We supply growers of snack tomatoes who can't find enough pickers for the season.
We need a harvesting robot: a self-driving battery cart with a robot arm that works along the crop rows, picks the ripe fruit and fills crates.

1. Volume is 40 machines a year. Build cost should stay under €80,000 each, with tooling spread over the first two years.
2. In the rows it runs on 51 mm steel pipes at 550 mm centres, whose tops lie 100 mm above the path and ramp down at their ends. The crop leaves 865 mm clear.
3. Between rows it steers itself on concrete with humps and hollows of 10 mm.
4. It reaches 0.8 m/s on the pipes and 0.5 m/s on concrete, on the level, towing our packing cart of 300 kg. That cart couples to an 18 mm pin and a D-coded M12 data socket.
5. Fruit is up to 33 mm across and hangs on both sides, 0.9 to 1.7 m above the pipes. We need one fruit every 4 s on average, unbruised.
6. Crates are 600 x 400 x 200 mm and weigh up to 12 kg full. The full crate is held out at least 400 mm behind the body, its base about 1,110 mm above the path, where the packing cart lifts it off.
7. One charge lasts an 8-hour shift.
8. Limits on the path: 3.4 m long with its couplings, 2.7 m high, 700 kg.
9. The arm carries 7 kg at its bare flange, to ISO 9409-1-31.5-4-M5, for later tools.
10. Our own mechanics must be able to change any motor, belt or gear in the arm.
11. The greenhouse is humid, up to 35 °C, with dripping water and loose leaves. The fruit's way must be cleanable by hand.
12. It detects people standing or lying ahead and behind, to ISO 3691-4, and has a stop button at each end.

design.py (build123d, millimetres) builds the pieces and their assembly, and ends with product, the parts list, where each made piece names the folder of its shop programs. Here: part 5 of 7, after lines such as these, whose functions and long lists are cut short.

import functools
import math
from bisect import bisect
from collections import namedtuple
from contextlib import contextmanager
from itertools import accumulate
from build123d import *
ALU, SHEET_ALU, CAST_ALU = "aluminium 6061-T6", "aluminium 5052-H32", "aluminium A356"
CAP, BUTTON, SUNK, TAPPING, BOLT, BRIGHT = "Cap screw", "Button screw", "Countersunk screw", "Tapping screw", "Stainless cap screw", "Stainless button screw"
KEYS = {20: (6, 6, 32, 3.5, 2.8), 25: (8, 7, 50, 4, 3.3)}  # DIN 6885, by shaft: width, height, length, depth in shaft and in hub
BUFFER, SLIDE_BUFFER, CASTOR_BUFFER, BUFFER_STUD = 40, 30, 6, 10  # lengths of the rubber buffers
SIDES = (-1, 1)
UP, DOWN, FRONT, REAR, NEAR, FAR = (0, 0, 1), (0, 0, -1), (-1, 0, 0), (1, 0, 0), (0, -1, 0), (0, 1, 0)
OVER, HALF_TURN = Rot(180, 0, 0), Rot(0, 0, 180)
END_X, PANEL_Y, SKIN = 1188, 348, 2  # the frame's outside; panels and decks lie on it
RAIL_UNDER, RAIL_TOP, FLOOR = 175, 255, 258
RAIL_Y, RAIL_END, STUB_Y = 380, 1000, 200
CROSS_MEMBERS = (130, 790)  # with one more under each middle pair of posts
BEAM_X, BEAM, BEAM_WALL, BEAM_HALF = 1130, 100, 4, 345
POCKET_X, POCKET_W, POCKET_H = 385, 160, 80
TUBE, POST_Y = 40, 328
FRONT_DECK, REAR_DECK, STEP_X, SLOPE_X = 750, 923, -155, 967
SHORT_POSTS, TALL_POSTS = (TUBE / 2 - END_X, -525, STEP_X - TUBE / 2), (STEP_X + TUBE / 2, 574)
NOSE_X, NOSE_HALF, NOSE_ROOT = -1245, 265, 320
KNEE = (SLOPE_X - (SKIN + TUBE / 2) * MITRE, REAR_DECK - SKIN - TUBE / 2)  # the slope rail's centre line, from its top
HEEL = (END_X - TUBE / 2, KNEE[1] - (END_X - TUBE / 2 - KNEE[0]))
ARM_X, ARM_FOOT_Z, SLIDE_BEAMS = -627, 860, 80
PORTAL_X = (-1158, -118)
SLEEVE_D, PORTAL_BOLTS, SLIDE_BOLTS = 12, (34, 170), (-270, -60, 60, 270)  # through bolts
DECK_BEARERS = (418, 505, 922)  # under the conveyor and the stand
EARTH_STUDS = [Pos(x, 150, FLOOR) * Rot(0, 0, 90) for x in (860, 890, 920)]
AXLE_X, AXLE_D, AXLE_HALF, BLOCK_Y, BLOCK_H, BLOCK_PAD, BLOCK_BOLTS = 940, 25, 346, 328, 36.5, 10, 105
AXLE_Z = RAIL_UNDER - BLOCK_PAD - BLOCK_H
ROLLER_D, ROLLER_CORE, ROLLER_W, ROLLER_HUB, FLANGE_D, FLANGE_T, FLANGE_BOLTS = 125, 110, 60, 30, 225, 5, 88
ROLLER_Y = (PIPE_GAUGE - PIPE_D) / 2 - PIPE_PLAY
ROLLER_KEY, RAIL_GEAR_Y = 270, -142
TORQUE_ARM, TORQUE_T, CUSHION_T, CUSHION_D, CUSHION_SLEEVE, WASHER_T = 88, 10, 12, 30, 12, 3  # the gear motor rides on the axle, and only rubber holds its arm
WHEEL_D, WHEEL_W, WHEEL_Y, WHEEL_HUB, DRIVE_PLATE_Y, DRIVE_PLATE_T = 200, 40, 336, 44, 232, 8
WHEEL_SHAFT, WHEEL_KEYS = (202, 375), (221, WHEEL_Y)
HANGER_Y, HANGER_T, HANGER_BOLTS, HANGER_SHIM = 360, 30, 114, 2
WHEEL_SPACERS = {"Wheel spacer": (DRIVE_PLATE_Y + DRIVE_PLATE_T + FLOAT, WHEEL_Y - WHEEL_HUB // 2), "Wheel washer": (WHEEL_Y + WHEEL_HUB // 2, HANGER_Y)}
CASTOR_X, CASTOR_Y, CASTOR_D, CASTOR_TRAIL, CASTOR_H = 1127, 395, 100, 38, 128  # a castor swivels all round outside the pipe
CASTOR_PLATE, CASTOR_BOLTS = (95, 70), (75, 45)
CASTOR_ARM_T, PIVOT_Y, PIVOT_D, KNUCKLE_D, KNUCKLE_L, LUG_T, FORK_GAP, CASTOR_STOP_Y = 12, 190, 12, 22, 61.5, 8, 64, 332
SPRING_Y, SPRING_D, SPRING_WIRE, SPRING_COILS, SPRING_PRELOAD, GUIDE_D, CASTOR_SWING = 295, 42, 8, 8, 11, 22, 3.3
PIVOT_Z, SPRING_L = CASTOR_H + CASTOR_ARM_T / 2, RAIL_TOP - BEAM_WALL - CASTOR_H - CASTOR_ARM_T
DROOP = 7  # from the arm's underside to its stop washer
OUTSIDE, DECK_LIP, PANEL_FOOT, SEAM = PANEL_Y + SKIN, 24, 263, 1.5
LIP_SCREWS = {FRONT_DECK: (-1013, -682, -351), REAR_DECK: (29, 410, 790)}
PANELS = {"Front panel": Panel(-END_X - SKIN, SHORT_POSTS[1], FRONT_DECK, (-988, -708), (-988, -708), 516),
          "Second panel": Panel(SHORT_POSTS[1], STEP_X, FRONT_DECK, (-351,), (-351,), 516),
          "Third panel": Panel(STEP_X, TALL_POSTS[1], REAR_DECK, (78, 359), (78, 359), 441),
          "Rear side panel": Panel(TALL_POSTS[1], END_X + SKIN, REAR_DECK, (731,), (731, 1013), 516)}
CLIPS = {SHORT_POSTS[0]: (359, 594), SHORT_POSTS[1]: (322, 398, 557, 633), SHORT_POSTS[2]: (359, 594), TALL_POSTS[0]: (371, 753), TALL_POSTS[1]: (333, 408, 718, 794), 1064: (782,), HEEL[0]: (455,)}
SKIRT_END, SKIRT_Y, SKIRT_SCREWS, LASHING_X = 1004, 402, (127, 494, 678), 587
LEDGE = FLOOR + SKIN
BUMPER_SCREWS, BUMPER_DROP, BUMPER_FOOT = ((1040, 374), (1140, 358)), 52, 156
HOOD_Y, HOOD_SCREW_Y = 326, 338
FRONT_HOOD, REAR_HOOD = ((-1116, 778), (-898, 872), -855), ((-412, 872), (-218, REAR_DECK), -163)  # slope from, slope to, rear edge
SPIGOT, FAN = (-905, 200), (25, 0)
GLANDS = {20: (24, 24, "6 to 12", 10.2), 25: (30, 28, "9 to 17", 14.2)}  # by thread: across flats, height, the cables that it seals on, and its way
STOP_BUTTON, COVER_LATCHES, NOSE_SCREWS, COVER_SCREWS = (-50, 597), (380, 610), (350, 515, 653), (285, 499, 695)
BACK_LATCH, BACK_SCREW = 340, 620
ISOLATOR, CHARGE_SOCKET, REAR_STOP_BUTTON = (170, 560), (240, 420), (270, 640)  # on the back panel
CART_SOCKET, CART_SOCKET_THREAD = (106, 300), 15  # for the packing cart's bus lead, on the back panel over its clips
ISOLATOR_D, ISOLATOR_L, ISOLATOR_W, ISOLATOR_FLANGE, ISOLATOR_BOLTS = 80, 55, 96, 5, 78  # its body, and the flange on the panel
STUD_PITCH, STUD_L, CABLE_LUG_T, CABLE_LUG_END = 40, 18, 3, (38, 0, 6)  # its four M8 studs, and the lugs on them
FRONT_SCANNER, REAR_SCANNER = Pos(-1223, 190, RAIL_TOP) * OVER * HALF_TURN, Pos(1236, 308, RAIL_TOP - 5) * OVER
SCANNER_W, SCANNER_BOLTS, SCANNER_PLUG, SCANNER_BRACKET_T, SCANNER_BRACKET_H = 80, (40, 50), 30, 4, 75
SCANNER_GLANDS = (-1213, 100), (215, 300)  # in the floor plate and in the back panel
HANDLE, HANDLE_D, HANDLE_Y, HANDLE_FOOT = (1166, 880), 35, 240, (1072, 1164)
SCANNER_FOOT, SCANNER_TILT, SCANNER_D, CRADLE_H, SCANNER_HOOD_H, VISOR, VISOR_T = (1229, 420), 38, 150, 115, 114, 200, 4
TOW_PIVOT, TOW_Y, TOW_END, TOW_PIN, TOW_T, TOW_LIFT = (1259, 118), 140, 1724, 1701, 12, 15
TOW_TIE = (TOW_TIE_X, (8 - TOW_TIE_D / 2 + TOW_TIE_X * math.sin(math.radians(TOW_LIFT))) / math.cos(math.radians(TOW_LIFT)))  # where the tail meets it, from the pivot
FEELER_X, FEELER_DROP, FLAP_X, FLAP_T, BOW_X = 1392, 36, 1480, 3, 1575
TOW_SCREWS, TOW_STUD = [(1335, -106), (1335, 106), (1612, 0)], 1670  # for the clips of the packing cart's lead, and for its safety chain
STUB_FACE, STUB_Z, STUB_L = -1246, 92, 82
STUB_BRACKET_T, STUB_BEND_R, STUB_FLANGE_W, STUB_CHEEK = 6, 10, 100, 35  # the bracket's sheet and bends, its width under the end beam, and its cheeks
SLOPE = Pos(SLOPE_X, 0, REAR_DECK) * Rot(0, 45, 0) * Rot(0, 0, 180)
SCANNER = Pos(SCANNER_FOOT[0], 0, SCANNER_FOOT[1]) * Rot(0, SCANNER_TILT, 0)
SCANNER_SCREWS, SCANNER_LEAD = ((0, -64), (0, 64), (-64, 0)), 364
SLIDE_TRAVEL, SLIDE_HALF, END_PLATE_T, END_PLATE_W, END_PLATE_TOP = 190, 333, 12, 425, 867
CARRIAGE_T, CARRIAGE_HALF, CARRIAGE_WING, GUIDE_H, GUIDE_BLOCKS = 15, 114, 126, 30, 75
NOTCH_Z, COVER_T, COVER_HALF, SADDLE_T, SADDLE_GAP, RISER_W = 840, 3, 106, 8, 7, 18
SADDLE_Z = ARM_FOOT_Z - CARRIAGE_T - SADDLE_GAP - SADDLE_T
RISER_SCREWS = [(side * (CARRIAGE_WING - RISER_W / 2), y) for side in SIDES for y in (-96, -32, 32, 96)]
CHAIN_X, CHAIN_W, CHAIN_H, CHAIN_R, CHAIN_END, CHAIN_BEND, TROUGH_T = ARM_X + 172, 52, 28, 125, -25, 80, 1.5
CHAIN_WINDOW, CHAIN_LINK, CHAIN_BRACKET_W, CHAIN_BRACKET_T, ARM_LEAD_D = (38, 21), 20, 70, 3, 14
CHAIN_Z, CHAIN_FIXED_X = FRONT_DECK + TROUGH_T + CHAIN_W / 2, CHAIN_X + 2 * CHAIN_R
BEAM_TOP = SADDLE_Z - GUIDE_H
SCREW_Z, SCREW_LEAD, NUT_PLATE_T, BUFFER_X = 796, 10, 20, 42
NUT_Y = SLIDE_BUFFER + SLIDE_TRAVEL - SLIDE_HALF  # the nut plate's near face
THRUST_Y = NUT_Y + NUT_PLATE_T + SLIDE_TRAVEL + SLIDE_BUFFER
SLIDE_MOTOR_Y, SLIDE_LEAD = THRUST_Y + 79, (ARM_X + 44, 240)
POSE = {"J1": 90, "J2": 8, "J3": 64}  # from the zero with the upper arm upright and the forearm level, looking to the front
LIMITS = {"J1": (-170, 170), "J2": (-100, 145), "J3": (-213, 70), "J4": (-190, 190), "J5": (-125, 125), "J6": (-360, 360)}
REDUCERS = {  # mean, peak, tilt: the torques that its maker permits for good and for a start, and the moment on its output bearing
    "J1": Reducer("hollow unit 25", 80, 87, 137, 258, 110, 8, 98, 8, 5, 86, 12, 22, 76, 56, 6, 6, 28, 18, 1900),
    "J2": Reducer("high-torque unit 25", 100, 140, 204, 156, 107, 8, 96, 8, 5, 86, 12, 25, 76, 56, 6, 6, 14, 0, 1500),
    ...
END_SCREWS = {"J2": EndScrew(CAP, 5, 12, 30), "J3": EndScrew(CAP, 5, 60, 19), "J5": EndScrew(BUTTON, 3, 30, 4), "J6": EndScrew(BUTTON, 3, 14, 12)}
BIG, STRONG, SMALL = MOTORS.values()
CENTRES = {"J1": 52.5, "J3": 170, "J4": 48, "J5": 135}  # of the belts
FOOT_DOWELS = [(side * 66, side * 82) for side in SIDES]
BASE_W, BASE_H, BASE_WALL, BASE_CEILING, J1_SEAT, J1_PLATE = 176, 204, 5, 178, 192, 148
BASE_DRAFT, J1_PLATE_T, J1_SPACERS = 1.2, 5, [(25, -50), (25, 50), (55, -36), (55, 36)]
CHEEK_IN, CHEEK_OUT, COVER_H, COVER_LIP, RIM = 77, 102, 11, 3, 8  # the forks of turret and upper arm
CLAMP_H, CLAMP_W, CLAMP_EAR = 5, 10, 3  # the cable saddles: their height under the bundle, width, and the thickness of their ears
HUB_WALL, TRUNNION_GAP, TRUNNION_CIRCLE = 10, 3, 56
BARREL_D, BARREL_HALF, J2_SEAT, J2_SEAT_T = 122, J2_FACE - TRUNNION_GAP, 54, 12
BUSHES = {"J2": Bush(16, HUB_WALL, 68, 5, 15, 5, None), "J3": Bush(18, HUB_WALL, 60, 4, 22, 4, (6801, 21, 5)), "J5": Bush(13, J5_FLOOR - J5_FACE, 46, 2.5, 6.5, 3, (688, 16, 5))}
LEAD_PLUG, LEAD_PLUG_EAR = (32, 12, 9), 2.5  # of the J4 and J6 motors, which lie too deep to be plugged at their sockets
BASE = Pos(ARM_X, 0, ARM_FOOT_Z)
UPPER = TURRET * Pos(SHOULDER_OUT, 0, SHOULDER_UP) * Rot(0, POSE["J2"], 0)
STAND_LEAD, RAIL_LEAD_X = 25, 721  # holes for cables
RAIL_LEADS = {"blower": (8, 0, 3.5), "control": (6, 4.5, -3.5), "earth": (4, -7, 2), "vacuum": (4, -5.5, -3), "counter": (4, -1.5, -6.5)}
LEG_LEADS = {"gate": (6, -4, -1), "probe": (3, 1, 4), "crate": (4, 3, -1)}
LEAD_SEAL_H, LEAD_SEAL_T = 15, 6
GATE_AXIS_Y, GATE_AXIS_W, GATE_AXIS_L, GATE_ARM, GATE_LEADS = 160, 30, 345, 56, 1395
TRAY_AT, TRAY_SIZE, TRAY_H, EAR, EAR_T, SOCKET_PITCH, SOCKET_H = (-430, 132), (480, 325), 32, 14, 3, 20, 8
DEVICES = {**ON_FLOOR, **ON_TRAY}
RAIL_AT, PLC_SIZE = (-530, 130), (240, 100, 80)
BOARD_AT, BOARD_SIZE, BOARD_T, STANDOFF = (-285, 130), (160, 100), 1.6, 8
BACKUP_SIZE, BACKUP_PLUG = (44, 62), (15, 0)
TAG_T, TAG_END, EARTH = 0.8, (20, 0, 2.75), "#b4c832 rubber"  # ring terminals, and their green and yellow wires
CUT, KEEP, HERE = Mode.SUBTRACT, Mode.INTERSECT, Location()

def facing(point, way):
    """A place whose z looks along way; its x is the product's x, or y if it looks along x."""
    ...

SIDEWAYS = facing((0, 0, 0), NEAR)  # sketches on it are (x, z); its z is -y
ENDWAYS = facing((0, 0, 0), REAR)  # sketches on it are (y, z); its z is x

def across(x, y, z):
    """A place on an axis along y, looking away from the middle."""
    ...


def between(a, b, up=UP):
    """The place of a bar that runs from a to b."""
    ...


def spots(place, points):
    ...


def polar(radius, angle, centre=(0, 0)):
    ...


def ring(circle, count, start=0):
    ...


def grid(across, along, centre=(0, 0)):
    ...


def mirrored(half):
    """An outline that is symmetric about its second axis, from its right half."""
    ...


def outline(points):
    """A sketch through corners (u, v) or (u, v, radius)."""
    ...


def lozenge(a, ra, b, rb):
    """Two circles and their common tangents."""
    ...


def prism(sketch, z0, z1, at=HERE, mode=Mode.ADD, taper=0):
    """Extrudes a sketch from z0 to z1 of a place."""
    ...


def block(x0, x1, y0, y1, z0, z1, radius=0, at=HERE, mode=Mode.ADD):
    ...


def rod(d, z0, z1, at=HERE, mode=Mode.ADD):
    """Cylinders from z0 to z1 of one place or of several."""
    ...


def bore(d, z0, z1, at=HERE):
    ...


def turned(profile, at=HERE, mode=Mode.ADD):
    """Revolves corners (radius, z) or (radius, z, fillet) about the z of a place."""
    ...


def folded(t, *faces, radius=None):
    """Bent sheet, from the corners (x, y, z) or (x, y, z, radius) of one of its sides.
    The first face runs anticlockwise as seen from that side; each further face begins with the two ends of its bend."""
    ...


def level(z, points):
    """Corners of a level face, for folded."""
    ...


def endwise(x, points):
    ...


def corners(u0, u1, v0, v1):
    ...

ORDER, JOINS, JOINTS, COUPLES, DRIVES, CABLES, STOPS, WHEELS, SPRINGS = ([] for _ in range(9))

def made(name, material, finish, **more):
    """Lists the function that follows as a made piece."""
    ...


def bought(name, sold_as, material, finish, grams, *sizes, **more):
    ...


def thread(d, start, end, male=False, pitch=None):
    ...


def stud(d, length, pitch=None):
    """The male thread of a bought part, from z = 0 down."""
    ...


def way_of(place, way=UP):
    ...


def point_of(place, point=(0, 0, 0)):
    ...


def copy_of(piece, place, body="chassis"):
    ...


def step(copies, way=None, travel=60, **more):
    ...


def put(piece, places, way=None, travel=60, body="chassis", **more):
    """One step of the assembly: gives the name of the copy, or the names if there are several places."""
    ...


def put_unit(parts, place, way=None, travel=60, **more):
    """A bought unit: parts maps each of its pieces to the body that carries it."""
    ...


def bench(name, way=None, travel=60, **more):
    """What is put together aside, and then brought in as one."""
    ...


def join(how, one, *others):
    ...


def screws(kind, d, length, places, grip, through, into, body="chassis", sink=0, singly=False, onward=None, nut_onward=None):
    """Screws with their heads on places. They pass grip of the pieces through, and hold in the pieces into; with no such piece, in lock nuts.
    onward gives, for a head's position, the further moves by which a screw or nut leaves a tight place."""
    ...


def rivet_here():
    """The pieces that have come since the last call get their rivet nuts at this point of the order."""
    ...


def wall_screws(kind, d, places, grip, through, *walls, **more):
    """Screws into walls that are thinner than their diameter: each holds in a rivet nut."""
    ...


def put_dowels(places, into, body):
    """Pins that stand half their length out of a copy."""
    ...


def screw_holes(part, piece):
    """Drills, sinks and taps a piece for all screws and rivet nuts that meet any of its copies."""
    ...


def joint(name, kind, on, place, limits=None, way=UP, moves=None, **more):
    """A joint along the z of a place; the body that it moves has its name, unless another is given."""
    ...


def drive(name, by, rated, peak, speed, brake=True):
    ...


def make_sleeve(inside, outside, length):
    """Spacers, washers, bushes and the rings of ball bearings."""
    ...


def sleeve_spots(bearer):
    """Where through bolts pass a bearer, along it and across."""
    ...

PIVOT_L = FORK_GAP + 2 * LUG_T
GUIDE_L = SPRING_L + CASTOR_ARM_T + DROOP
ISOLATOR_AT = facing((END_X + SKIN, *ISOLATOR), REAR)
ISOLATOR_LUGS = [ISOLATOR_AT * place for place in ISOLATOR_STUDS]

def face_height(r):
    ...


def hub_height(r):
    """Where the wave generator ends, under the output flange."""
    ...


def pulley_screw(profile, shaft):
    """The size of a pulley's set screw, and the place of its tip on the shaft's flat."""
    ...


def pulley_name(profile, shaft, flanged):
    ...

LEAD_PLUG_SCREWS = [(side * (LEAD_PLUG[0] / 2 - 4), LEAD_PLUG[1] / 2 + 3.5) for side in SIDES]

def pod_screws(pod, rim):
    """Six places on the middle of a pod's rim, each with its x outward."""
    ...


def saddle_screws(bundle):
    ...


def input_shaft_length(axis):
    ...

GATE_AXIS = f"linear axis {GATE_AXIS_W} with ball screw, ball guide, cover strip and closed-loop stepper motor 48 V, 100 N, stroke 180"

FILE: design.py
@bought("Gate axis carriage", GATE_AXIS, "aluminium", "aluminium", 110)
def make_gate_axis_carriage():
    half = GATE_AXIS_W / 2 + 2
    with BuildPart() as runner:
        block(0, GATE_ARM, -half, half, 14.2, 36)
        prism(outline(mirrored([(5.1, 14), (8.1, 20), (8.1, 24.1)])), 0, GATE_ARM, ENDWAYS, CUT)
        screw_holes(runner, "Gate axis carriage")
    return runner.part


@bought("Crate sensor", "photoelectric sensor 24 V, 75 x 22 x 18", "PBT", "#d6d2cc plastic", 40)
def make_crate_sensor():
    with BuildPart() as sensor:
        block(-37.5, 37.5, -11, 11, -18, 0, 3)
        screw_holes(sensor, "Crate sensor")
    return sensor.part


# ======== Electrics ========
PLUGS = {}  # how many plugs of each device are taken


def socket_spot(size, k):
    per_row = (size[0] - 16) // SOCKET_PITCH
    return (k % per_row - (per_row - 1) / 2) * SOCKET_PITCH, (k // per_row) * SOCKET_PITCH + 16 - size[1] / 2


def device_case(name, size, z=0):
    """A case with its keyed sockets, and cooling ribs on the rest of its top."""
    (long, wide, high), count = size, max(n for copy, n in PLUGS.items() if copy.startswith(name + "-"))
    block(-long / 2, long / 2, -wide / 2, wide / 2, z, high, 5)
    for x, y in (socket_spot(size, k) for k in range(count)):
        prism(outline([(x - 8, y - 8), (x + 8, y - 8), (x + 8, y + 4), (x + 4, y + 8), (x - 8, y + 8)]), high, high + SOCKET_H)
    if name != "Battery":
        for y in range(round(socket_spot(size, count - 1)[1]) + 16, wide // 2 - 8, max(8, wide // 16)):
            block(8 - long / 2, long / 2 - 8, y, y + 3, high - 4, high, mode=CUT)


def make_device(name):
    long, wide, _ = size = DEVICES[name].size
    with BuildPart() as device:
        block(-long / 2 - EAR, long / 2 + EAR, 8 - wide / 2, wide / 2 - 8, 0, EAR_T, 3)
        device_case(name, size)
        screw_holes(device, name)
    return device.part


for name, device in DEVICES.items():
    bought(name, device.sold_as, "PA6" if "plastic" in device.finish else "aluminium", device.finish, device.grams, name)(make_device)


@bought("Mounting rail", "top hat mounting rail 35 x 7.5, 280 long", "steel", "zinc steel", 100)
def make_mounting_rail():
    with BuildPart() as rail:
        prism(outline(mirrored([(13.5, 0), (13.5, 6.5), (17.5, 6.5), (17.5, 7.5), (12.5, 7.5), (12.5, 1)])), -140, 140, ENDWAYS)
        screw_holes(rail, "Mounting rail")
    return rail.part


@bought("Embedded computer", "embedded computer with EtherCAT, input, output and safety terminals, 24 V 40 W, clips on a 35 mm rail", "PC", "#c9c9c6 plastic", 1500)
def make_embedded_computer():
    with BuildPart() as computer:
        device_case("Embedded computer", PLC_SIZE, 3)
        prism(outline(mirrored([(17.7, 3), (16.8, 5.2), (16.8, 6.4), (17.6, 6.4), (17.6, 7.5)])), -PLC_SIZE[0], PLC_SIZE[0], ENDWAYS, CUT)
    return computer.part


@made("Control tray", SHEET_ALU, "aluminium")
def make_control_tray():
    x, y = (size / 2 for size in TRAY_SIZE)
    with BuildPart() as tray:
        legs = [endwise(side * x, corners(-y, y, TRAY_H, 3)) for side in SIDES]
        feet = [level(3, [(side * x, -y), (side * x, y), (side * (x + 26), y), (side * (x + 26), -y)]) for side in SIDES]
        folded(3, level(TRAY_H, corners(-x, x, -y, y)), *legs, *feet, radius=4)
        screw_holes(tray, "Control tray")
    return tray.part


def board_holes(size):
    return grid(size[0] - 10, size[1] - 10) + [(0, -27), (0, 38)] * (size == BOARD_SIZE)


def board(size, pegs=()):
    with BuildPart() as laminate:
        block(-size[0] / 2, size[0] / 2, -size[1] / 2, size[1] / 2, 0, BOARD_T)
        bore(3.2, 0, BOARD_T, spots(HERE, board_holes(size)))
        for d, x, y in pegs:
            bore(d, 0, BOARD_T, Pos(x, y))
    return laminate.part


@made("Distribution board", "FR4", "green")
def make_distribution_board():
    return board(BOARD_SIZE)


@made("Backup board", "FR4", "green")
def make_backup_board():
    return board(BACKUP_SIZE, [(2.6, side * 6, side * 23.2) for side in SIDES])  # for the cell holder's pegs


bought("Board spacer", "nylon spacer 6 x 3.2 x 8", "PA6", "white plastic", 0.2, 3.2, 6, STANDOFF)(make_sleeve)


def make_grommet(hole, way, sheet):
    edge = hole / 2
    with BuildPart() as grommet:
        turned([(way / 2, 2), (edge + 1.75, 2, 1), (edge + 1.75, 0), (edge, 0), (edge, -sheet), (edge + 0.95, -sheet), (edge - 0.25, -sheet - 2), (way / 2, -sheet - 2)])
    return grommet.part


for hole, way, sheet in ((16, 12, 3), (25, 19, 3), (25, 0, 3), (30, 24, 2)):
    bought(f"Grommet {hole}x{sheet}{', blind' * (not way)}", f"rubber grommet {hole} x {way or 'blind'} for {sheet} mm sheet", "EPDM rubber", "black rubber", 2, hole, way, sheet)(make_grommet)


def make_lead_seal(leads):
    edge = STAND_LEAD / 2
    with BuildPart() as seal:
        add(make_grommet(STAND_LEAD + 0.3, 20, 3))  # tight in its hole
        turned([(10, 1), (edge, 1), (edge, LEAD_SEAL_H, 2), (0, LEAD_SEAL_H), (0, LEAD_SEAL_H - LEAD_SEAL_T), (10, LEAD_SEAL_H - LEAD_SEAL_T)])
        for d, x, y in leads.values():
            bore(d, 2, LEAD_SEAL_H, Pos(x, y))
    return seal.part


for name, leads in (("Rail lead seal", RAIL_LEADS), ("Leg lead seal", LEG_LEADS)):
    bought(name, f"slit sealing grommet {STAND_LEAD} for {len(leads)} leads, IP66, for 3 mm sheet", "EPDM rubber", "black rubber", 6, leads)(make_lead_seal)


def make_cable_gland(size):
    flats, high, _, way = GLANDS[size]
    with BuildPart() as gland:
        turned([(0, -15), (size / 2, -15), (size / 2, 0), (flats / 2 - 1, 0), (flats / 2 - 1, high, 5), (0, high)])
        for z0, z1 in ((0, 5), (9, high - 7)):
            prism(outline(ring(1.155 * flats, 6)), z0, z1)
        bore(way, -15, high)
    return gland.part


def make_gland_nut(size):
    with BuildPart() as nut:
        prism(outline(ring(1.155 * (GLANDS[size][0] + 2), 6)), 0, 6)
        bore(size, 0, 6)
    return nut.part


GLAND_NAMES = {20: ("Cable gland", "Gland nut"), 25: ("Cable gland M25", "Gland nut M25")}
for size, (gland, nut) in GLAND_NAMES.items():
    bought(gland, f"cable gland M{size} x 1.5 with long thread and strain relief, for {GLANDS[size][2]} mm", "PA6", "black plastic", round(0.03 * size * size), size, threads=stud(size, 15, 1.5))(make_cable_gland)
    bought(nut, f"lock nut M{size} x 1.5 for a cable gland", "PA6", "black plastic", size // 6, size, threads=[thread(size, (0, 0, 0), (0, 0, 6), pitch=1.5)])(make_gland_nut)


@bought("Ring terminal", "crimp ring terminal M5 for 2.5 mm2, tinned", "copper", "zinc steel", 1.5)
def make_ring_terminal():
    reach, _, high = TAG_END
    with BuildPart() as tag:
        prism(lozenge((0, 0), 5, (10, 0), 2), 0, TAG_T)
        rod(2 * high - 0.5, 8, reach, facing((0, 0, high), REAR))
        bore(5.3, 0, TAG_T)
    return tag.part


# ======== Assembly, in its order ========


# ---- Chassis and upper frame: fillet welds all round, stitch welds on the floor plate
def crosswise(x, z):
    return between((x, -1, z), (x, 1, z))


def weld_in(piece, place, way, *onto, travel=100, body="chassis"):
    copy = put(piece, place, way, travel, body)
    join("weld", copy, *onto)
    return copy


def fit_chassis():
    z = (RAIL_UNDER + RAIL_TOP) / 2
    inner = [put("Cross member", crosswise(CROSS_MEMBERS[0], z))]
    rails = [weld_in("Side rail", turn * Pos(0, -RAIL_Y, z), UP, *inner) for turn in (HERE, HALF_TURN)]
    inner.append(weld_in("Cross member", crosswise(-CROSS_MEMBERS[0], z), UP, *rails))
    carriers = [*rails, *inner, *(weld_in("Cross member", crosswise(x, z), UP, *rails) for x in (SHORT_POSTS[1], TALL_POSTS[1]))]
    for end in (HERE, HALF_TURN):
        outer = weld_in("Cross member", end * crosswise(CROSS_MEMBERS[1], z), UP, *rails)
        stubs = [weld_in("End stub", end * between((CROSS_MEMBERS[1] + TUBE / 2, side * STUB_Y, z), (BEAM_X - BEAM / 2, side * STUB_Y, z)), UP, outer) for side in SIDES]
        beam = weld_in("End beam", end * crosswise(BEAM_X, RAIL_TOP - BEAM / 2), UP, *stubs, travel=120)
        weld_in("Fork pocket", end * crosswise(POCKET_X, RAIL_UNDER - POCKET_H / 2), DOWN, *rails)
        for side, rail in zip(SIDES, rails if end is HERE else rails[::-1]):
            weld_in("Bearing pad", end * Pos(AXLE_X, side * (RAIL_Y + BLOCK_Y) / 2, RAIL_UNDER - BLOCK_PAD) * Rot(0, 0, 90 - 90 * side), DOWN, rail)
            for way in SIDES:
                weld_in("Castor lug", end * facing((CASTOR_X + way * FORK_GAP / 2, side * PIVOT_Y, PIVOT_Z), (way, 0, 0)), DOWN, beam)
        weld_in("Drive plate", end * across(0, -DRIVE_PLATE_Y, WHEEL_D / 2), DOWN, *inner)
        carriers += [outer, beam]
    return weld_in("Floor plate", Pos(0, 0, RAIL_TOP), UP, *carriers)


def fit_upper_frame(floor):
    for stud in put("Earth stud", EARTH_STUDS, UP, 20):
        join("weld", stud, floor)
    low, high = FRONT_DECK - SKIN - TUBE / 2, KNEE[1]
    fronts, rears = [], []
    for side in SIDES:
        y, out = side * POST_Y, (0, side, 0)
        short = [weld_in("Short post", between((x, y, FLOOR), (x, y, low - TUBE / 2), out), UP, floor) for x in SHORT_POSTS]
        fronts.append(weld_in("Front top rail", between((-END_X, y, low), (STEP_X, y, low)), UP, *short))
        tall = [weld_in("Tall post", between((x, y, FLOOR), (x, y, high - TUBE / 2), out), REAR, floor) for x in TALL_POSTS]
        join("weld", fronts[-1], tall[0])
        rears.append(weld_in("Rear top rail", between((STEP_X, y, high), (KNEE[0], y, high)), UP, *tall))
        post = weld_in("Rear post", between((HEEL[0], y, FLOOR), (HEEL[0], y, HEEL[1]), REAR), UP, floor)
        weld_in("Slope rail", between((KNEE[0], y, KNEE[1]), (HEEL[0], y, HEEL[1]), (1, 0, 1)), out, rears[-1], post)
    bearers = [("Portal bearer", PORTAL_X[0]), ("Portal bearer", PORTAL_X[1]), *(("Slide bearer", ARM_X + side * SLIDE_BEAMS) for side in SIDES), *(("Deck bearer", x) for x in DECK_BEARERS)]
    for piece, x in bearers:
        place, rails = (crosswise(x, low), fronts) if x < STEP_X else (crosswise(x, high), rears)
        bearer = weld_in(piece, place, UP, *rails)
        if x != DECK_BEARERS[0]:
            join("weld", bearer, *put("Bearer sleeve", spots(place * Pos(0, 0, -TUBE / 2), sleeve_spots(piece)), UP, 50))
    rivet_here()


# ---- Running gear
def on_axis(x, y, z):
    """A place on an axis along y that looks outward, with its x up."""
    return Location(Plane((x, y, z), x_dir=UP, z_dir=(0, math.copysign(1, y), 0)))


def put_key(shaft, x, y, z, body):
    wide, high, _, deep, _ = KEYS[shaft]
    put(f"Key {wide}x{high}", Pos(0, y) * crosswise(x, z + shaft / 2 - deep), UP, 12, body)


def put_set_screw(d, length, tip, body):
    put(f"Set screw M{d}", tip * Pos(0, 0, length), way_of(tip), 24, body)


def fit_rail_axle(name, x):
    arm, stack = facing((x - TORQUE_ARM, -STUB_Y, RAIL_UNDER), DOWN), 2 * CUSHION_T + TORQUE_T
    if x < 0:
        put("Torque cushion", arm, DOWN, 20)
    with bench(name, DOWN, 140):
        put("Rail axle", crosswise(x, AXLE_Z), body=name)
        if x < 0:
            put_key(AXLE_D, x, RAIL_GEAR_Y, AXLE_Z, name)
            motor = put_unit({"Rail gear motor": "chassis", "Rail gear motor output": name}, on_axis(x, RAIL_GEAR_Y, AXLE_Z), NEAR, 460)
            drive(name, motor, 45, 130, 900)
        for side in SIDES:
            out, hub, block_at = (0, side, 0), on_axis(x, side * ROLLER_Y, AXLE_Z), on_axis(x, side * BLOCK_Y, AXLE_Z)
            put_key(AXLE_D, x, side * ROLLER_KEY, AXLE_Z, name)
            with bench(f"{name} roller {side + 2}", out, 200):
                core = put("Rail roller", hub, body=name)
                join("glue", put("Roller tyre", hub, out, ROLLER_W + 10, name), core)
                put("Roller flange", hub * Pos(0, 0, -FLANGE_T), way_of(hub, DOWN), 40, name)
                screws(BOLT, 8, 20, spots(hub * Pos(0, 0, -FLANGE_T) * OVER, ring(FLANGE_BOLTS, 4, 45)), FLANGE_T, "Roller flange", "Rail roller", name)
            put_set_screw(8, 16, hub * facing((-AXLE_D / 2, 0, -18), FRONT), name)
            put_unit({"Pillow block": "chassis", "Pillow block ring": name}, block_at, out, 50)
            put_set_screw(6, 6, block_at * facing((-AXLE_D / 2, 0, -17), FRONT), name)
    seat = RAIL_UNDER - BLOCK_PAD - 16
    screws(BOLT, 10, 30, spots(facing((x, 0, seat), DOWN), grid(BLOCK_BOLTS, 2 * BLOCK_Y)), 16, "Pillow block", "Bearing pad")
    if x < 0:
        for piece, z in (("Cushion sleeve", 0), ("Torque cushion", stack - CUSHION_T), ("Cushion washer", stack)):
            put(piece, arm * Pos(0, 0, z), DOWN, stack + 5)
        wall_screws(BOLT, 8, [arm * Pos(0, 0, stack + WASHER_T)], stack + WASHER_T, None, "End stub")
    joint(name, "hinge", "chassis", facing((x, 0, AXLE_Z), FAR))


def put_bearing(number, place, outer_on, inner_on, housing, way):
    outer, inner = put_unit({f"Bearing {number} outer ring": outer_on, f"Bearing {number} inner ring": inner_on}, place, way, 25)
    join("press", outer, housing)
    return inner

def fit_floor_wheel(name, side):
    z, out, turn = WHEEL_D / 2, (0, side, 0), HALF_TURN if side < 0 else HERE
    put("Hanger shim", Pos(0, side * (HANGER_Y + HANGER_T / 2), RAIL_UNDER - HANGER_SHIM), DOWN, 10)
    with bench(name, DOWN, 170):
        put("Wheel shaft", turn * between((0, WHEEL_SHAFT[0], z), (0, WHEEL_SHAFT[1], z)), body=name)
        put_key(20, 0, side * WHEEL_KEYS[1], z, name)
        tread = put_unit({"Wheel centre": name, "Wheel tread": name}, on_axis(0, side * WHEEL_Y, z), out, 100)[1]
        for (piece, (y, _)), way in zip(WHEEL_SPACERS.items(), SIDES):
            put(piece, on_axis(0, side * y, z), (0, way * side, 0), 120, name)
        put_key(20, 0, side * WHEEL_KEYS[0], z, name)
        with bench(f"{name} hanger", out, 30):
            seat = turn * HALF_TURN * across(0, -HANGER_Y, z)
            put_bearing(6204, seat, "chassis", name, put("Wheel hanger", seat), (0, -side, 0))
    wall_screws(BOLT, 8, [facing((u * HANGER_BOLTS / 2, side * (HANGER_Y + HANGER_T / 2), RAIL_UNDER - HANGER_SHIM - 15), DOWN) for u in SIDES], 15 + HANGER_SHIM, ["Wheel hanger", "Hanger shim"], "Side rail")
    flange = on_axis(0, side * DRIVE_PLATE_Y, z)
    motor = put_unit({"Wheel gear motor": "chassis", "Wheel gear motor output": name}, flange, path=[[0, -side * 42, 0], [0, 0, -140]])
    screws(CAP, 6, 20, spots(flange * Pos(0, 0, -10) * OVER, grid(80, 80)), 10, "Wheel gear motor", "Drive plate", singly=True,
           onward=lambda p: [[math.copysign(30, p.X), 0, 0], [0, 0, -150]])
    joint(name, "hinge", "chassis", facing((0, side * WHEEL_Y, z), FAR))
    drive(name, motor, 30, 90, 345)
    WHEELS.append([name, tread])


def fit_castor(name, end, side):
    body, x, outward = f"{name} arm", end * CASTOR_X, HERE if side > 0 else HALF_TURN
    place, pivot = Pos(x, side * CASTOR_Y) * (HALF_TURN if end > 0 else HERE), facing((x, side * PIVOT_Y, PIVOT_Z), (end, 0, 0))
    under, top = Pos(x, side * SPRING_Y, CASTOR_H), CASTOR_H + CASTOR_ARM_T
    spring = put("Castor spring", under * Pos(0, 0, CASTOR_ARM_T), DOWN, SPRING_L + 5)
    with bench(body, DOWN, 50):
        arm = put("Castor arm", Pos(x, side * PIVOT_Y, CASTOR_H) * outward, body=body)
        knuckle = weld_in("Castor knuckle", pivot, UP, arm, body=body)
        for mouth in (pivot * turn * Pos(0, 0, KNUCKLE_L / 2) for turn in (HERE, OVER)):
            join("press", put("Pivot bush", mouth, way_of(mouth), 20, body), knuckle)
        buffer = put(f"Rubber buffer {CASTOR_BUFFER}", Pos(x, side * CASTOR_STOP_Y, top), UP, 15, body)
        wheel = put_unit({"Castor plate": body, "Castor fork": f"{name} swivel", "Castor wheel": f"{name} wheel"}, place, DOWN, 40)[2]
        screws(BUTTON, 8, 12, spots(place * Pos(0, 0, CASTOR_H - 5) * OVER, grid(*CASTOR_BOLTS)), 5, "Castor plate", "Castor arm", body, singly=True,
               onward=lambda p: [[0, math.copysign(30, p.Y - place.position.Y), 0], [0, 0, -130]])
    put("Pivot screw", pivot * Pos(0, 0, PIVOT_L / 2), way_of(pivot), PIVOT_L + 20)
    put("Lock nut M10", pivot * OVER * Pos(0, 0, PIVOT_L / 2), way_of(pivot, DOWN), 18)
    put("Spring guide", under * Pos(0, 0, -DROOP), DOWN, GUIDE_L + 5)
    washer = put("Stop washer", under * Pos(0, 0, -DROOP - WASHER_T), DOWN, 20)
    screws(CAP, 10, 160, [Pos(x, side * SPRING_Y, FLOOR)], FLOOR - CASTOR_H + DROOP + WASHER_T, ["Floor plate", "End beam"], None)
    joint(body, "hinge", "chassis", pivot, (-CASTOR_SWING, CASTOR_SWING), (0, 0, end * side))
    joint(f"{name} swivel", "hinge", body, place * Pos(0, 0, CASTOR_H - 14))
    joint(f"{name} wheel", "hinge", f"{name} swivel", facing(point_of(place, (CASTOR_TRAIL, 0, CASTOR_D / 2)), FAR))
    STOPS.extend([{"joint": body, "at": -CASTOR_SWING, "between": [arm, washer]}, {"joint": body, "at": CASTOR_SWING, "between": [buffer, f"End beam-{1 + (end < 0)}"]}])
    SPRINGS.append({"copy": spring, "from": [body, point_of(under, (0, 0, CASTOR_ARM_T))], "to": ["chassis", point_of(under, (0, 0, CASTOR_ARM_T + SPRING_L))]})
    WHEELS.append([f"{name} wheel", wheel])


def fit_running_gear():
    fit_rail_axle("rail drive", -AXLE_X)
    fit_rail_axle("idle axle", AXLE_X)
    for side, word in zip(SIDES, ("near", "far")):
        fit_floor_wheel(f"{word} wheel", side)
        fit_castor(f"{word} front castor", -1, side)
        fit_castor(f"{word} rear castor", 1, side)


# ---- Decks, hoods and panels
def both_sides(y, marks):
    return [across(x, side * y, z) for side in SIDES for x, z in marks]


def fit_decks():
    put("Slope cover", SLOPE, way_of(SLOPE), 40)
    wall_screws(BUTTON, 5, [SLOPE * place for place in both_sides(OUTSIDE, [(-45, -14), (-295, -14)])], SKIN, "Slope cover", "Slope rail")
    for deck, z, rail in (("Front deck", FRONT_DECK, "Front top rail"), ("Rear deck", REAR_DECK, "Rear top rail")):
        put(deck, Pos(0, 0, z), UP, 40)
        wall_screws(BUTTON, 5, both_sides(OUTSIDE, [(x, z - 14) for x in LIP_SCREWS[z]]), SKIN, deck, rail)
    put("Step plate", facing((STEP_X - SKIN, 0, 0), REAR), FRONT, 30)
    wall_screws(BUTTON, 5, [facing((STEP_X - SKIN, side * POST_Y, z), FRONT) for side in SIDES for z in (780, 850)], SKIN, "Step plate", "Tall post")
    put("Air outlet", Pos(*SPIGOT, FRONT_DECK), UP)
    screws(BUTTON, 4, 14, spots(Pos(*SPIGOT, FRONT_DECK + 2), grid(72, 72)), 2 + SKIN, ["Air outlet", "Front deck"], None, nut_onward=lambda p: [[0, 0, -60], [0, 300, 0]])
    put("Fan filter", Pos(*FAN, REAR_DECK), UP)
    put("Cabinet fan", Pos(*FAN, REAR_DECK - SKIN - 38), DOWN)
    screws(CAP, 4, 50, spots(facing((*FAN, REAR_DECK - SKIN - 38), DOWN), grid(105, 105)), 38 + SKIN, ["Cabinet fan", "Rear deck"], "Fan filter")


def fit_hoods():
    for name, ((front, _), _, rear) in (("Front hood", FRONT_HOOD), ("Rear hood", REAR_HOOD)):
        put(name, Pos(0, 0, FRONT_DECK), UP, 180)
        wall_screws(BUTTON, 4, [Pos(x, side * HOOD_SCREW_Y, FRONT_DECK + SKIN) for side in SIDES for x in (front + 30, rear - 70)], 2 * SKIN, [name, "Front deck"], "Front top rail")


def put_panel_switch(piece, place):
    put(piece, place, way_of(place), 60)
    put("Panel nut", place * Pos(0, 0, -SKIN) * OVER, way_of(place, DOWN), 55)


def put_latches(places, panel, post):
    put("Cover latch", places, way_of(places[0]), 20)
    wall_screws(CAP, 5, [place * Pos(0, 0, 9) for place in places], 9 + SKIN, ["Cover latch", panel], post, sink=8)


def fit_level_scanners():
    t, seat = SCANNER_BRACKET_T, REAR_SCANNER * OVER
    put_gland(Pos(*SCANNER_GLANDS[0], FLOOR), FLOOR - RAIL_TOP, [-60, 0, 0])
    put("Safety scanner", FRONT_SCANNER, FRONT, 90)
    screws(CAP, 5, 12, spots(FRONT_SCANNER * OVER * Pos(0, 0, FLOOR - RAIL_TOP), grid(*SCANNER_BOLTS)[:2]), FLOOR - RAIL_TOP, "Floor plate", "Safety scanner")
    put("Scanner bracket", seat, REAR, 90)
    wall_screws(BRIGHT, 6, [facing((BEAM_X + BEAM / 2 + t, seat.position.Y + side * 20, RAIL_TOP - BEAM / 2), REAR) for side in SIDES], t, "Scanner bracket", "End beam")
    put("Safety scanner", REAR_SCANNER, REAR, 90)
    screws(CAP, 5, 12, spots(seat * Pos(0, 0, t), grid(*SCANNER_BOLTS)), t, "Scanner bracket", "Safety scanner")


def fit_isolator():
    put("Isolator", ISOLATOR_AT, REAR, ISOLATOR_L + STUD_L + 5)
    screws(BRIGHT, 5, 16, spots(ISOLATOR_AT * Pos(0, 0, ISOLATOR_FLANGE), grid(ISOLATOR_BOLTS, ISOLATOR_BOLTS)), ISOLATOR_FLANGE + SKIN, ["Isolator", "Back panel"], None)
    put("Cable lug", ISOLATOR_LUGS, FRONT, STUD_L + 5)
    put("Lock nut M8", [place * Pos(0, 0, CABLE_LUG_T) for place in ISOLATOR_LUGS], FRONT, STUD_L + 5)


def fit_ends():
    fit_level_scanners()
    with bench("front cover", FRONT):
        put("Front cover", Pos(-END_X, 0, 0))
        put_panel_switch("Stop button", facing((NOSE_X, *STOP_BUTTON), FRONT))
        slant = math.degrees(math.atan2(NOSE_ROOT - 4 - NOSE_HALF, -END_X - SKIN - NOSE_X))
        for side in SIDES:
            cheek = Pos(NOSE_X, side * NOSE_HALF) * Rot(0, 0, side * slant)
            screws(BRIGHT, 4, 10, [cheek * facing((24, 0, z), (0, side, 0)) for z in NOSE_SCREWS], SKIN, "Front cover", None)
    wall_screws(BUTTON, 5, [facing((-END_X - SKIN, side * (POST_Y + 7), z), FRONT) for side in SIDES for z in COVER_SCREWS], SKIN, "Front cover", "Short post")
    put_latches([facing((-END_X - SKIN, side * (POST_Y + 7), z), FRONT) for side in SIDES for z in COVER_LATCHES], "Front cover", "Short post")
    face = facing((END_X + SKIN, 0, 0), REAR)
    with bench("back panel", REAR):
        put("Back panel", facing((END_X, 0, 0), REAR))
        fit_isolator()
        put_panel_switch("Stop button", face * Pos(*REAR_STOP_BUTTON))
        put("Charge socket", face * Pos(*CHARGE_SOCKET), REAR, 45)
        screws(BUTTON, 4, 14, spots(face * Pos(*CHARGE_SOCKET, 4), grid(47, 47)), 4 + SKIN, ["Charge socket", "Back panel"], None)
        for spot in ((0, SCANNER_LEAD), SCANNER_GLANDS[1]):
            put_gland(face * Pos(*spot), SKIN, [-20, 0, 0])
        put("Cart socket", face * Pos(*CART_SOCKET), REAR, CART_SOCKET_THREAD + 5)
        put("Gland nut", face * Pos(*CART_SOCKET, -SKIN) * OVER, FRONT, CART_SOCKET_THREAD + 5)
        with bench("scanner", REAR):
            axis = way_of(SCANNER)
            put("Scanner cradle", SCANNER)
            put("Safety scanner", SCANNER * Pos(0, 0, 35), axis, 90)
            screws(CAP, 5, 16, spots(SCANNER * Pos(0, 0, 27) * OVER, grid(*SCANNER_BOLTS)[2:]), 8, "Scanner cradle", "Safety scanner", sink=30)
            put("Scanner visor", SCANNER * Pos(0, 0, CRADLE_H), axis, 40)
            put("Scanner hood", SCANNER * Pos(0, 0, CRADLE_H + VISOR_T), axis, 40)
            screws(TAPPING, 4.2, 19, spots(SCANNER * Pos(0, 0, CRADLE_H + VISOR_T + 6), SCANNER_SCREWS), VISOR_T + 6, ["Scanner hood", "Scanner visor"], "Scanner cradle", sink=SCANNER_HOOD_H)
        screws(TAPPING, 4.2, 16, [facing((END_X, y, z), FRONT) for y, z in grid(70, 50, (0, 505))], SKIN, "Back panel", "Scanner cradle")
    wall_screws(BUTTON, 5, [face * Pos(side * POST_Y, BACK_SCREW) for side in SIDES], SKIN, "Back panel", "Rear post")
    put_latches([face * Pos(side * POST_Y, BACK_LATCH) for side in SIDES], "Back panel", "Rear post")


def fit_panels():
    for side, word in zip(SIDES, ("near", "far")):
        out, sheet_at = (0, side, 0), (HALF_TURN if side > 0 else HERE) * across(0, -PANEL_Y, 0)
        for name, panel in PANELS.items():
            sheet = put(f"{name}, {word}", sheet_at, out, 20)
            join("snap", sheet, *put("Flush pull", [sheet_at * Pos(-side * x, panel.pull_z, SKIN) for x in panel.pulls], out, 25))
        clips = [across(x, side * OUTSIDE, z) for x, heights in CLIPS.items() for z in heights]
        put("Panel clip", clips, out, 10)
        wall_screws(BUTTON, 4, [place * Pos(0, 0, 3) for place in clips], 3 + SKIN, ["Panel clip", *(f"{name}, {word}" for name in PANELS)], "Short post", "Tall post", "Rear post", "Slope rail")


def fit_skirts():
    for turn in (HERE, HALF_TURN):
        for hand, word in zip(SIDES, ("left hand", "right hand")):
            out = way_of(turn, NEAR)
            put(f"Skirt, {word}", turn, out)
            screws(BRIGHT, 5, 10, [turn * Pos(hand * x, -RAIL_Y, LEDGE) for x in SKIRT_SCREWS], SKIN, f"Skirt, {word}", ["Floor plate", "Side rail"])  # tapped through both, after welding
            put(f"Bumper, {word}", turn, UP, 120)
            wall_screws(BRIGHT, 5, [turn * Pos(hand * x, -y, LEDGE) for x, y in BUMPER_SCREWS], SKIN, f"Bumper, {word}", "Floor plate")
            pan = turn * across(hand * LASHING_X, -SKIRT_Y, (RAIL_UNDER + RAIL_TOP) / 2)
            put("Lashing ring", pan, out, 20)
            wall_screws(CAP, 6, spots(pan * Pos(0, 0, 7), grid(101, 50)), 7 + SKIN, ["Lashing ring", f"Skirt, {word}"], "Side rail", sink=8)


# ---- Handle, tow bar and coupling stub
def fit_handle():
    with bench("handle", way_of(SLOPE)):
        tube = put("Handle", crosswise(*HANDLE))
        for word, way in (("near", NEAR), ("far", FAR)):
            weld_in(f"Handle bracket, {word}", SLOPE, way, tube, travel=30)
    places = [SLOPE * Pos(-(x - SLOPE_X) * math.sqrt(2), side * POST_Y, 4) for side in SIDES for x in (HANDLE_FOOT[0] + 14, HANDLE_FOOT[1] - 14)]
    wall_screws(BRIGHT, 6, places, 4 + SKIN, ["Handle bracket, near", "Handle bracket, far", "Slope cover"], "Slope rail")


def fit_tow_bar():
    body, pivot, under = "tow bar", Pos(TOW_PIVOT[0], 0, TOW_PIVOT[1]), TOW_PIVOT[1] + 8
    top, tie_x, tie_z = under + TOW_T, TOW_PIVOT[0] + TOW_TIE[0], TOW_PIVOT[1] + TOW_TIE[1]
    with bench("tow bar", REAR, 150):
        frame = put("Tow frame", Pos(TOW_PIVOT[0], 0, under), body=body)
        weld_in("Tow axle", crosswise(*TOW_PIVOT), DOWN, frame, body=body)
        stop = weld_in("Tow stop", between((BEAM_X + 33, 0, top), (BEAM_X + 33, 0, RAIL_TOP - BEAM), REAR), UP, frame, body=body)
        put("Hitch pin", facing((TOW_PIN, 0, under), DOWN), DOWN, body=body)
        screws(BRIGHT, 8, 25, [Pos(TOW_PIN, 0, top)], TOW_T, "Tow frame", "Hitch pin", body)
        screws(BRIGHT, 6, 25, spots(Pos(0, 0, top), TOW_SCREWS), TOW_T, "Tow frame", None, body)
        screws(BRIGHT, 8, 25, [Pos(TOW_STUD, 0, top)], TOW_T, "Tow frame", None, body)
        put("Tow flap", Pos(FLAP_X, 0, under), DOWN, body=body)
        screws(BRIGHT, 5, 10, [facing((FLAP_X + 16, side * 40, under - FLAP_T), DOWN) for side in SIDES], FLAP_T, "Tow flap", "Tow frame", body)
        put("Bow handle", Pos(BOW_X, 0, top), UP, body=body)
        screws(BRIGHT, 4, 25, [facing((BOW_X, side * 38, under), DOWN) for side in SIDES], TOW_T, "Tow frame", "Bow handle", body)
        put_unit({"Feeler fork": body, "Feeler wheel": "feeler"}, Pos(FEELER_X, 0, under), DOWN)
        screws(BRIGHT, 5, 10, spots(facing((FEELER_X, 0, under - 2.5), DOWN), grid(30, 42)), 2.5, "Feeler fork", "Tow frame", body)
        put("Tow bracket, near", pivot, NEAR, 30)
        tie = put("Tow tie", crosswise(tie_x, tie_z), DOWN, 30)
        put("Tow bracket, far", pivot, FAR, 30)
        screws(BRIGHT, 6, 20, both_sides(TOW_Y + 6, [(tie_x, tie_z)]), 6, ["Tow bracket, near", "Tow bracket, far"], "Tow tie")
    wall_screws(BOLT, 10, [facing((BEAM_X + BEAM / 2 + 6, side * (TOW_Y + 40), z), REAR) for side in SIDES for z in (182, 230)], 6, ["Tow bracket, near", "Tow bracket, far"], "End beam")
    joint(body, "hinge", "chassis", facing((TOW_PIVOT[0], 0, TOW_PIVOT[1]), NEAR), (0, TOW_LIFT))
    joint("feeler", "hinge", body, facing((FEELER_X, 0, under - FEELER_DROP), FAR))
    STOPS.extend([{"joint": body, "at": 0, "between": [stop, "End beam-1"]}, {"joint": body, "at": TOW_LIFT, "between": [frame, tie]}])


def fit_stub():
    seat = facing((STUB_FACE, 0, STUB_Z), FRONT)
    with bench("coupling stub", DOWN):
        put("Stub bracket", Pos(STUB_FACE, 0, STUB_Z))
        put("Coupling stub", seat, FRONT)
        screws(BOLT, 10, 30, [seat * Pos(0, 0, -STUB_BRACKET_T) * OVER], STUB_BRACKET_T, "Stub bracket", "Coupling stub")
    wall_screws(BRIGHT, 8, spots(facing((-BEAM_X - 12, 0, RAIL_TOP - BEAM - STUB_BRACKET_T), DOWN), grid(40, 44)), STUB_BRACKET_T, "Stub bracket", "End beam")


# ---- Cross slide
def fit_slide():
    def across_slide(y, way):
        return Pos(ARM_X, y, SCREW_Z) * (HERE if way is NEAR else HALF_TURN) * SIDEWAYS

    beams, saddle_top = [ARM_X + side * SLIDE_BEAMS for side in SIDES], SADDLE_Z + SADDLE_T
    thrust, flange, nut_at = across_slide(THRUST_Y, NEAR), across_slide(SLIDE_MOTOR_Y, NEAR), across_slide(NUT_Y + NUT_PLATE_T, FAR)
    with bench("cross slide", UP, 140):
        put("Thrust plate", thrust * Pos(0, 0, -10))
        put_unit({"Thrust bearing": "chassis", "Thrust bearing sleeve": "slide screw"}, thrust, NEAR, 40)
        screws(CAP, 4, 12, spots(thrust * Pos(0, 0, 5.5), ring(44, 4, 45)), 5.5, "Thrust bearing", "Thrust plate", sink=4)
        far_stop = put(f"Rubber buffer {SLIDE_BUFFER}", thrust * Pos(BUFFER_X, 0), NEAR, 15)
        with bench("ball screw", NEAR, 70):
            screw, nut = copy_of("Ball screw", across_slide(0, FAR), "slide screw"), copy_of("Ball nut", nut_at, "carriage")
            step([screw, nut])
            nut_plate = put("Nut plate", nut_at * Pos(0, 0, -NUT_PLATE_T), NEAR, 280, "carriage")
            screws(CAP, 5, 20, spots(nut_at * Pos(0, 0, 10), [polar(19, a) for a in (0, 45, 135, 180, 225, 315)]), 10, "Ball nut", "Nut plate", "carriage")
        coupling = across_slide(THRUST_Y + 29, FAR)
        put("Shaft coupling", coupling, FAR, 25, "slide screw")
        with bench("slide motor", FAR, 30):
            put("Slide motor plate", flange)
            motor = put_unit({"Slide servo": "chassis", "Slide servo rotor": "slide screw"}, flange * HALF_TURN, FAR, 40)
            screws(CAP, BIG.screw, 16, spots(flange * Pos(0, 0, -BIG.flange) * OVER, ring(BIG.circle, 4, 45)), BIG.flange, None, "Slide motor plate")
        for flat, z in ((4.5, 6), (BIG.shaft / 2 - 1, 29)):
            put_set_screw(6, 6, coupling * facing((flat, 0, z), REAR), "slide screw")
        for side, x in zip(SIDES, beams):
            put("Slide beam", crosswise(x, (FRONT_DECK + BEAM_TOP) / 2), (side, 0, 0), 30)
            screws(CAP, 5, 45, [facing((x + side * 15, y, z), (side, 0, 0)) for y in (THRUST_Y + 5, SLIDE_MOTOR_Y - 5) for z in (SCREW_Z - 35, SCREW_Z - 8)], 30, "Slide beam", ["Thrust plate", "Slide motor plate"])
            step([copy_of("Guide rail", crosswise(x, BEAM_TOP)), *(copy_of("Guide block", Pos(0, way * GUIDE_BLOCKS) * crosswise(x, BEAM_TOP), "carriage") for way in SIDES)], UP, 40)
            screws(CAP, 5, 20, [Pos(x, y, BEAM_TOP + 9) for y in (-300, -240, -120, 0, 180, 240, 300)], 9, "Guide rail", "Slide beam", sink=9)
        with bench("near end plate", NEAR, 60):
            seat = across_slide(-SLIDE_HALF, NEAR)
            inner = put_bearing("F608", seat, "chassis", "slide screw", put("Slide end plate, near", seat), FAR)
            near_stop = put(f"Rubber buffer {SLIDE_BUFFER}", seat * Pos(BUFFER_X, 0) * OVER, FAR, 15)
        join("press", inner, screw)
        put("Slide end plate, far", across_slide(SLIDE_HALF, FAR), FAR, 30)
        screws(BRIGHT, 6, 25, both_sides(SLIDE_HALF + END_PLATE_T, [(x, z) for x in beams for z in (FRONT_DECK + 12, FRONT_DECK + 38)]), END_PLATE_T, ["Slide end plate, near", "Slide end plate, far"], "Slide beam")
        put("Saddle", Pos(ARM_X, 0, SADDLE_Z), UP, 50, "carriage")
        top = [(x, y) for centre in grid(2 * SLIDE_BEAMS, 2 * GUIDE_BLOCKS, (ARM_X, 0)) for x, y in grid(32, 36, centre)]
        screws(SUNK, 5, 12, spots(Pos(0, 0, saddle_top), top), SADDLE_T, "Saddle", "Guide block", "carriage")
        screws(SUNK, 5, 16, [Pos(ARM_X + x, NUT_Y + NUT_PLATE_T - 7, saddle_top) for x in (-40, 0, 40)], SADDLE_T, "Saddle", "Nut plate", "carriage")
        put("Slide cover", Pos(ARM_X, 0, NOTCH_Z), UP, 40)
        screws(BRIGHT, 4, 10, spots(Pos(ARM_X, 0, NOTCH_Z + COVER_T), grid(100, 2 * SLIDE_HALF + END_PLATE_T)), COVER_T, "Slide cover", ["Slide end plate, near", "Slide end plate, far"])
        put("Carriage riser", [Pos(ARM_X + side * (CARRIAGE_WING - RISER_W / 2), 0, saddle_top) for side in SIDES], UP, 20, "carriage")
        carriage = put("Carriage", BASE * Pos(0, 0, -CARRIAGE_T), UP, 30, "carriage")
        screws(CAP, 6, 30, spots(BASE, RISER_SCREWS), CARRIAGE_T + SADDLE_GAP, ["Carriage", "Carriage riser"], "Saddle", "carriage")
        put_dowels(spots(BASE, FOOT_DOWELS), carriage, "carriage")
    screws(BOLT, 8, 60, [facing((x, y, FRONT_DECK - SKIN - TUBE), DOWN) for x in beams for y in SLIDE_BOLTS], TUBE + SKIN, ["Slide bearer", "Front deck"], "Slide beam")
    joint("slide", "slide", "chassis", facing((ARM_X, 0, SCREW_Z), FAR), (-SLIDE_TRAVEL, SLIDE_TRAVEL), moves="carriage")
    joint("slide screw", "hinge", "chassis", facing((ARM_X, 0, SCREW_Z), FAR))
    COUPLES.append({"follows": "slide screw", "drive": "slide", "ratio": -360 / SCREW_LEAD, "between": [screw, nut], "unit": True})
    STOPS.extend({"joint": "slide", "at": side * SLIDE_TRAVEL, "between": [nut_plate, stop]} for side, stop in zip(SIDES, (near_stop, far_stop)))
    drive("slide", motor, 700, 2000, 500)


def fit_energy_chain():
    ends = (CHAIN_END - CHAIN_LINK + 6, CHAIN_END)
    with bench("energy chain", UP, 180):
        put("Chain trough", Pos(CHAIN_X, 0, FRONT_DECK))
        put_unit({"Energy chain": "chassis", "Energy chain upper run": "carriage"}, Pos(CHAIN_FIXED_X, CHAIN_END, CHAIN_Z) * Rot(0, -90, 0), UP, 70)
        screws(BRIGHT, 4, 10, [facing((CHAIN_FIXED_X + CHAIN_H / 2 + TROUGH_T, y, CHAIN_Z), REAR) for y in ends], TROUGH_T, "Chain trough", "Energy chain")
        put("Chain bracket", BASE, UP, 60, "carriage")
        screws(BRIGHT, 4, 16, [facing((CHAIN_X - CHAIN_H / 2 - CHAIN_BRACKET_T, y, CHAIN_Z), FRONT) for y in ends], CHAIN_BRACKET_T, "Chain bracket", "Energy chain upper run", "carriage")
    feet = [(CHAIN_X + CHAIN_H + 2, CHAIN_END - SLIDE_TRAVEL), *grid(CHAIN_R, 80, (CHAIN_X + CHAIN_R, CHAIN_END + 30))]  # clear of the chain's way
    screws(BUTTON, 4, 14, spots(Pos(0, 0, FRONT_DECK + TROUGH_T), feet), TROUGH_T + SKIN, ["Chain trough", "Front deck"], None)
    screws(BRIGHT, 5, 16, spots(BASE * Pos(CARRIAGE_WING - RISER_W / 2, CHAIN_END, CHAIN_BRACKET_T), [(0, -22), (0, -52)]), CHAIN_BRACKET_T, "Chain bracket", "Carriage", "carriage")


# ---- The arm, built on the carriage from the base out
def put_reducer(axis, place, housing_on, output_on, way=None, travel=80):
    return put_unit({f"{axis} reducer housing": housing_on, f"{axis} reducer output": output_on, f"{axis} reducer wave generator": f"{axis} input"}, place, way, travel)


def put_motor(size, place, body, rotor_on, way=None, travel=100):
    return put_unit({f"{size} stator": body, f"{size} rotor": rotor_on, f"{size} brake": body, f"{size} encoder": body}, place, way, travel)[:2]


def motor_screws(m, place, into, body):
    length = m.flange + (m.screw if "plate" in into else 8 if m is STRONG else 5)
    screws(CAP, m.screw, length, spots(place * Pos(0, 0, -m.flange) * OVER, ring(m.circle, 4, 45)), m.flange, None, into, body)


def flange_screws(axis, place, into, body, length, start=None):
    r = REDUCERS[axis]
    screws(CAP, r.screw, length, spots(place * Pos(0, 0, r.flange), ring(r.circle, r.count, start or 180 / r.count)), r.flange, f"{axis} reducer housing", into, body)


def out_of_arm(place, clear=60):
    """The further way of a screw in the arm: along its axis until it is clear, and then to the near side."""
    return lambda head: [[round(v * clear, 3) for v in way_of(place)], [0, -700, 0]]


def output_screws(axis, place, wall, through, body, length, kind=CAP):
    r = REDUCERS[axis]
    screws(kind, r.face_screw, length, spots(place * Pos(0, 0, face_height(r) + wall), ring(r.face_circle, r.face_count)), wall, through, f"{axis} reducer output", body,
           onward={"J1": out_of_arm(place, 200), "J2": out_of_arm(place)}.get(axis))


def put_pulley(profile, shaft, place, body, side=1, flanged=True):
    pulley = put(pulley_name(profile, shaft, flanged), place, way_of(place, (0, 0, side)), 25, body)
    d, length, tip = pulley_screw(profile, shaft)
    put_set_screw(d, length, place * tip, body)
    return pulley


def put_bush(piece, axis, place, cheek, body, length, kind=CAP):
    """Slides a pilot bush into a cheek, and screws both to the reducer that stands on place; gives the bush."""
    b = BUSHES[axis]
    bush = put(piece, place * Pos(0, 0, face_height(REDUCERS[axis])), way_of(place), 60, body)
    output_screws(axis, place, b.wall + b.thick, [piece, cheek], body, length, kind)
    return bush


def put_input_shaft(axis, place, bush, profile, level):
    """On the bench, its bearing is pressed on by the inner ring up to the collar; then the outer ring slides into the bush, and is bonded there.
    Without its end screw the shaft comes out again with the bush."""
    r, screw, body, long = REDUCERS[axis], END_SCREWS[axis], f"{axis} input", input_shaft_length(axis)
    web, (number, _, width) = place * Pos(0, 0, screw.web - r.tail), BUSHES[axis].bearing
    rings = {f"Bearing {number} outer ring": {"J3": "upper arm", "J5": "forearm"}[axis], f"Bearing {number} inner ring": body}
    with bench(f"{axis} input shaft", way_of(place), 80):
        shaft = put(f"{axis} input shaft", web, body=body)
        outer, inner = put_unit(rings, place * Pos(0, 0, face_height(r) + BUSHES[axis].length - width), way_of(place, DOWN), long)
        pulley = put_pulley(profile, r.shaft, level, body, flanged=False)
    join("press", shaft, inner)
    join("glue", outer, bush)
    screws(*screw[:3], [web * Pos(0, 0, long)], long, None, f"{axis} reducer wave generator", body)
    return pulley


def put_end_screw(axis, place, size):
    """Draws a wave generator onto the shaft of the motor behind it."""
    r, screw = REDUCERS[axis], END_SCREWS[axis]
    screws(*screw[:3], [place * Pos(0, 0, hub_height(r))], hub_height(r) + r.tail - screw.web, f"{axis} reducer wave generator", f"{size} rotor", f"{axis} input")


def put_sealing_cap(axis, place, output, body):
    join("press", put("Sealing cap", place * Pos(0, 0, face_height(REDUCERS[axis]) - 4), way_of(place), 15, body), output)


def put_belt_motor(axis, size, p, seat, place, profile, level, link, body, kind, length):
    """A motor on its slotted plate; gives the motor and its pulley."""
    with bench(f"{axis} motor", way_of(seat), p.motor.length + 45):
        put(f"{axis} motor plate", seat, body=body)
        motor = put_motor(size, place, body, f"{axis} rotor", way_of(seat, DOWN), 40)
        motor_screws(p.motor, place, f"{axis} motor plate", body)
        pulley = put_pulley(profile, p.motor.shaft, level, f"{axis} rotor")
    screws(kind, p.screw, length, spots(seat * Pos(0, 0, p.t), p.screws), p.t, None, link, body, onward=out_of_arm(seat) if axis == "J3" else None)
    return motor, pulley


def put_lead_plug(place, link, body, length):
    put("Lead plug", place, way_of(place), 30, body)
    screws(BUTTON, 3, length, spots(place * Pos(0, 0, LEAD_PLUG_EAR), LEAD_PLUG_SCREWS), LEAD_PLUG_EAR, "Lead plug", link, body)


def put_saddle(bundle, place, link, body):
    put(f"Cable saddle {bundle}", place, way_of(place), 30, body)
    screws(BRIGHT, 4, 10, spots(place * Pos(0, 0, CLAMP_EAR), saddle_screws(bundle)), CLAMP_EAR, f"Cable saddle {bundle}", link, body, onward=out_of_arm(place))


def gearing(axis, body, place, unit, motor, motor_place=None, pulleys=None, belt=None):
    """The hinges and couples between an axis and its motor."""
    ratio = REDUCERS[axis].ratio
    ratio, slow = {"J2": (ratio, unit[1]), "J3": (ratio + 1, unit[0]), "J5": (ratio + 1, unit[0])}.get(axis, (-ratio, unit[1]))  # at J2, J3 and J5 the housing turns
    joint(f"{axis} input", "hinge", body, place)
    COUPLES.append({"follows": f"{axis} input", "drive": axis, "ratio": ratio, "between": [unit[2], slow], "unit": True})
    if belt:
        joint(f"{axis} rotor", "hinge", body, motor_place)
        COUPLES.append({"follows": f"{axis} rotor", "drive": f"{axis} input", "between": pulleys, "belt": belt})
    drive(axis, motor, *ARM_DRIVES[axis])


def arm_joint(axis, body, moves, place, way):
    joint(axis, "hinge", body, place, [limit - POSE.get(axis, 0) for limit in LIMITS[axis]], way, moves)


def put_support(kind, place, outer_on, inner_on, housing):
    outer, _ = put_unit({f"{kind} bearing outer ring": outer_on, f"{kind} bearing inner ring": inner_on}, place * Pos(0, 0, -7), way_of(place), 20)
    join("press", outer, housing)


def put_trunnion(place, into, body):
    put("Trunnion", place, way_of(place), 50, body)
    screws(CAP, 4, 12, spots(place * Pos(0, 0, 4), ring(TRUNNION_CIRCLE, 4, 45)), 4, "Trunnion", into, body, onward=out_of_arm(place))


def put_cover(piece, frame, pod, y, rim, into, body, flip=False):
    seat = frame * across(0, y, 0)
    put(piece, seat * Rot(0, 0, 180 * flip), way_of(seat), 25, body)
    d, length = (4, 12) if rim == RIM else (3, 8)
    screws(CAP, d, length, [frame * across(spot.position.X, y + math.copysign(COVER_LIP, y), spot.position.Y) for spot in pod_screws(pod, rim)], COVER_LIP, piece, into, body, sink=12)


# Rated, peak, speed. Rated is what a joint gives for good: neither over three quarters of its motor's torque times the ratio, nor over its reducer's mean torque
ARM_DRIVES = {"J1": (63, 137, 370), "J2": (140, 204, 310), "J3": (61, 96, 410), "J4": (19, 53, 550), "J5": (17, 29, 545), "J6": (9, 23, 1000)}
J1_AT = BASE * Pos(0, 0, J1_SEAT)
J1_MOTOR = BASE * Pos(CENTRES["J1"], 0, J1_PLATE - J1_PLATE_T)
J2_AT = UPPER * across(0, J2_SEAT, 0)
J2_MOTOR = J2_AT * Pos(0, 0, -REDUCERS["J2"].tail) * Rot(0, 0, -90)
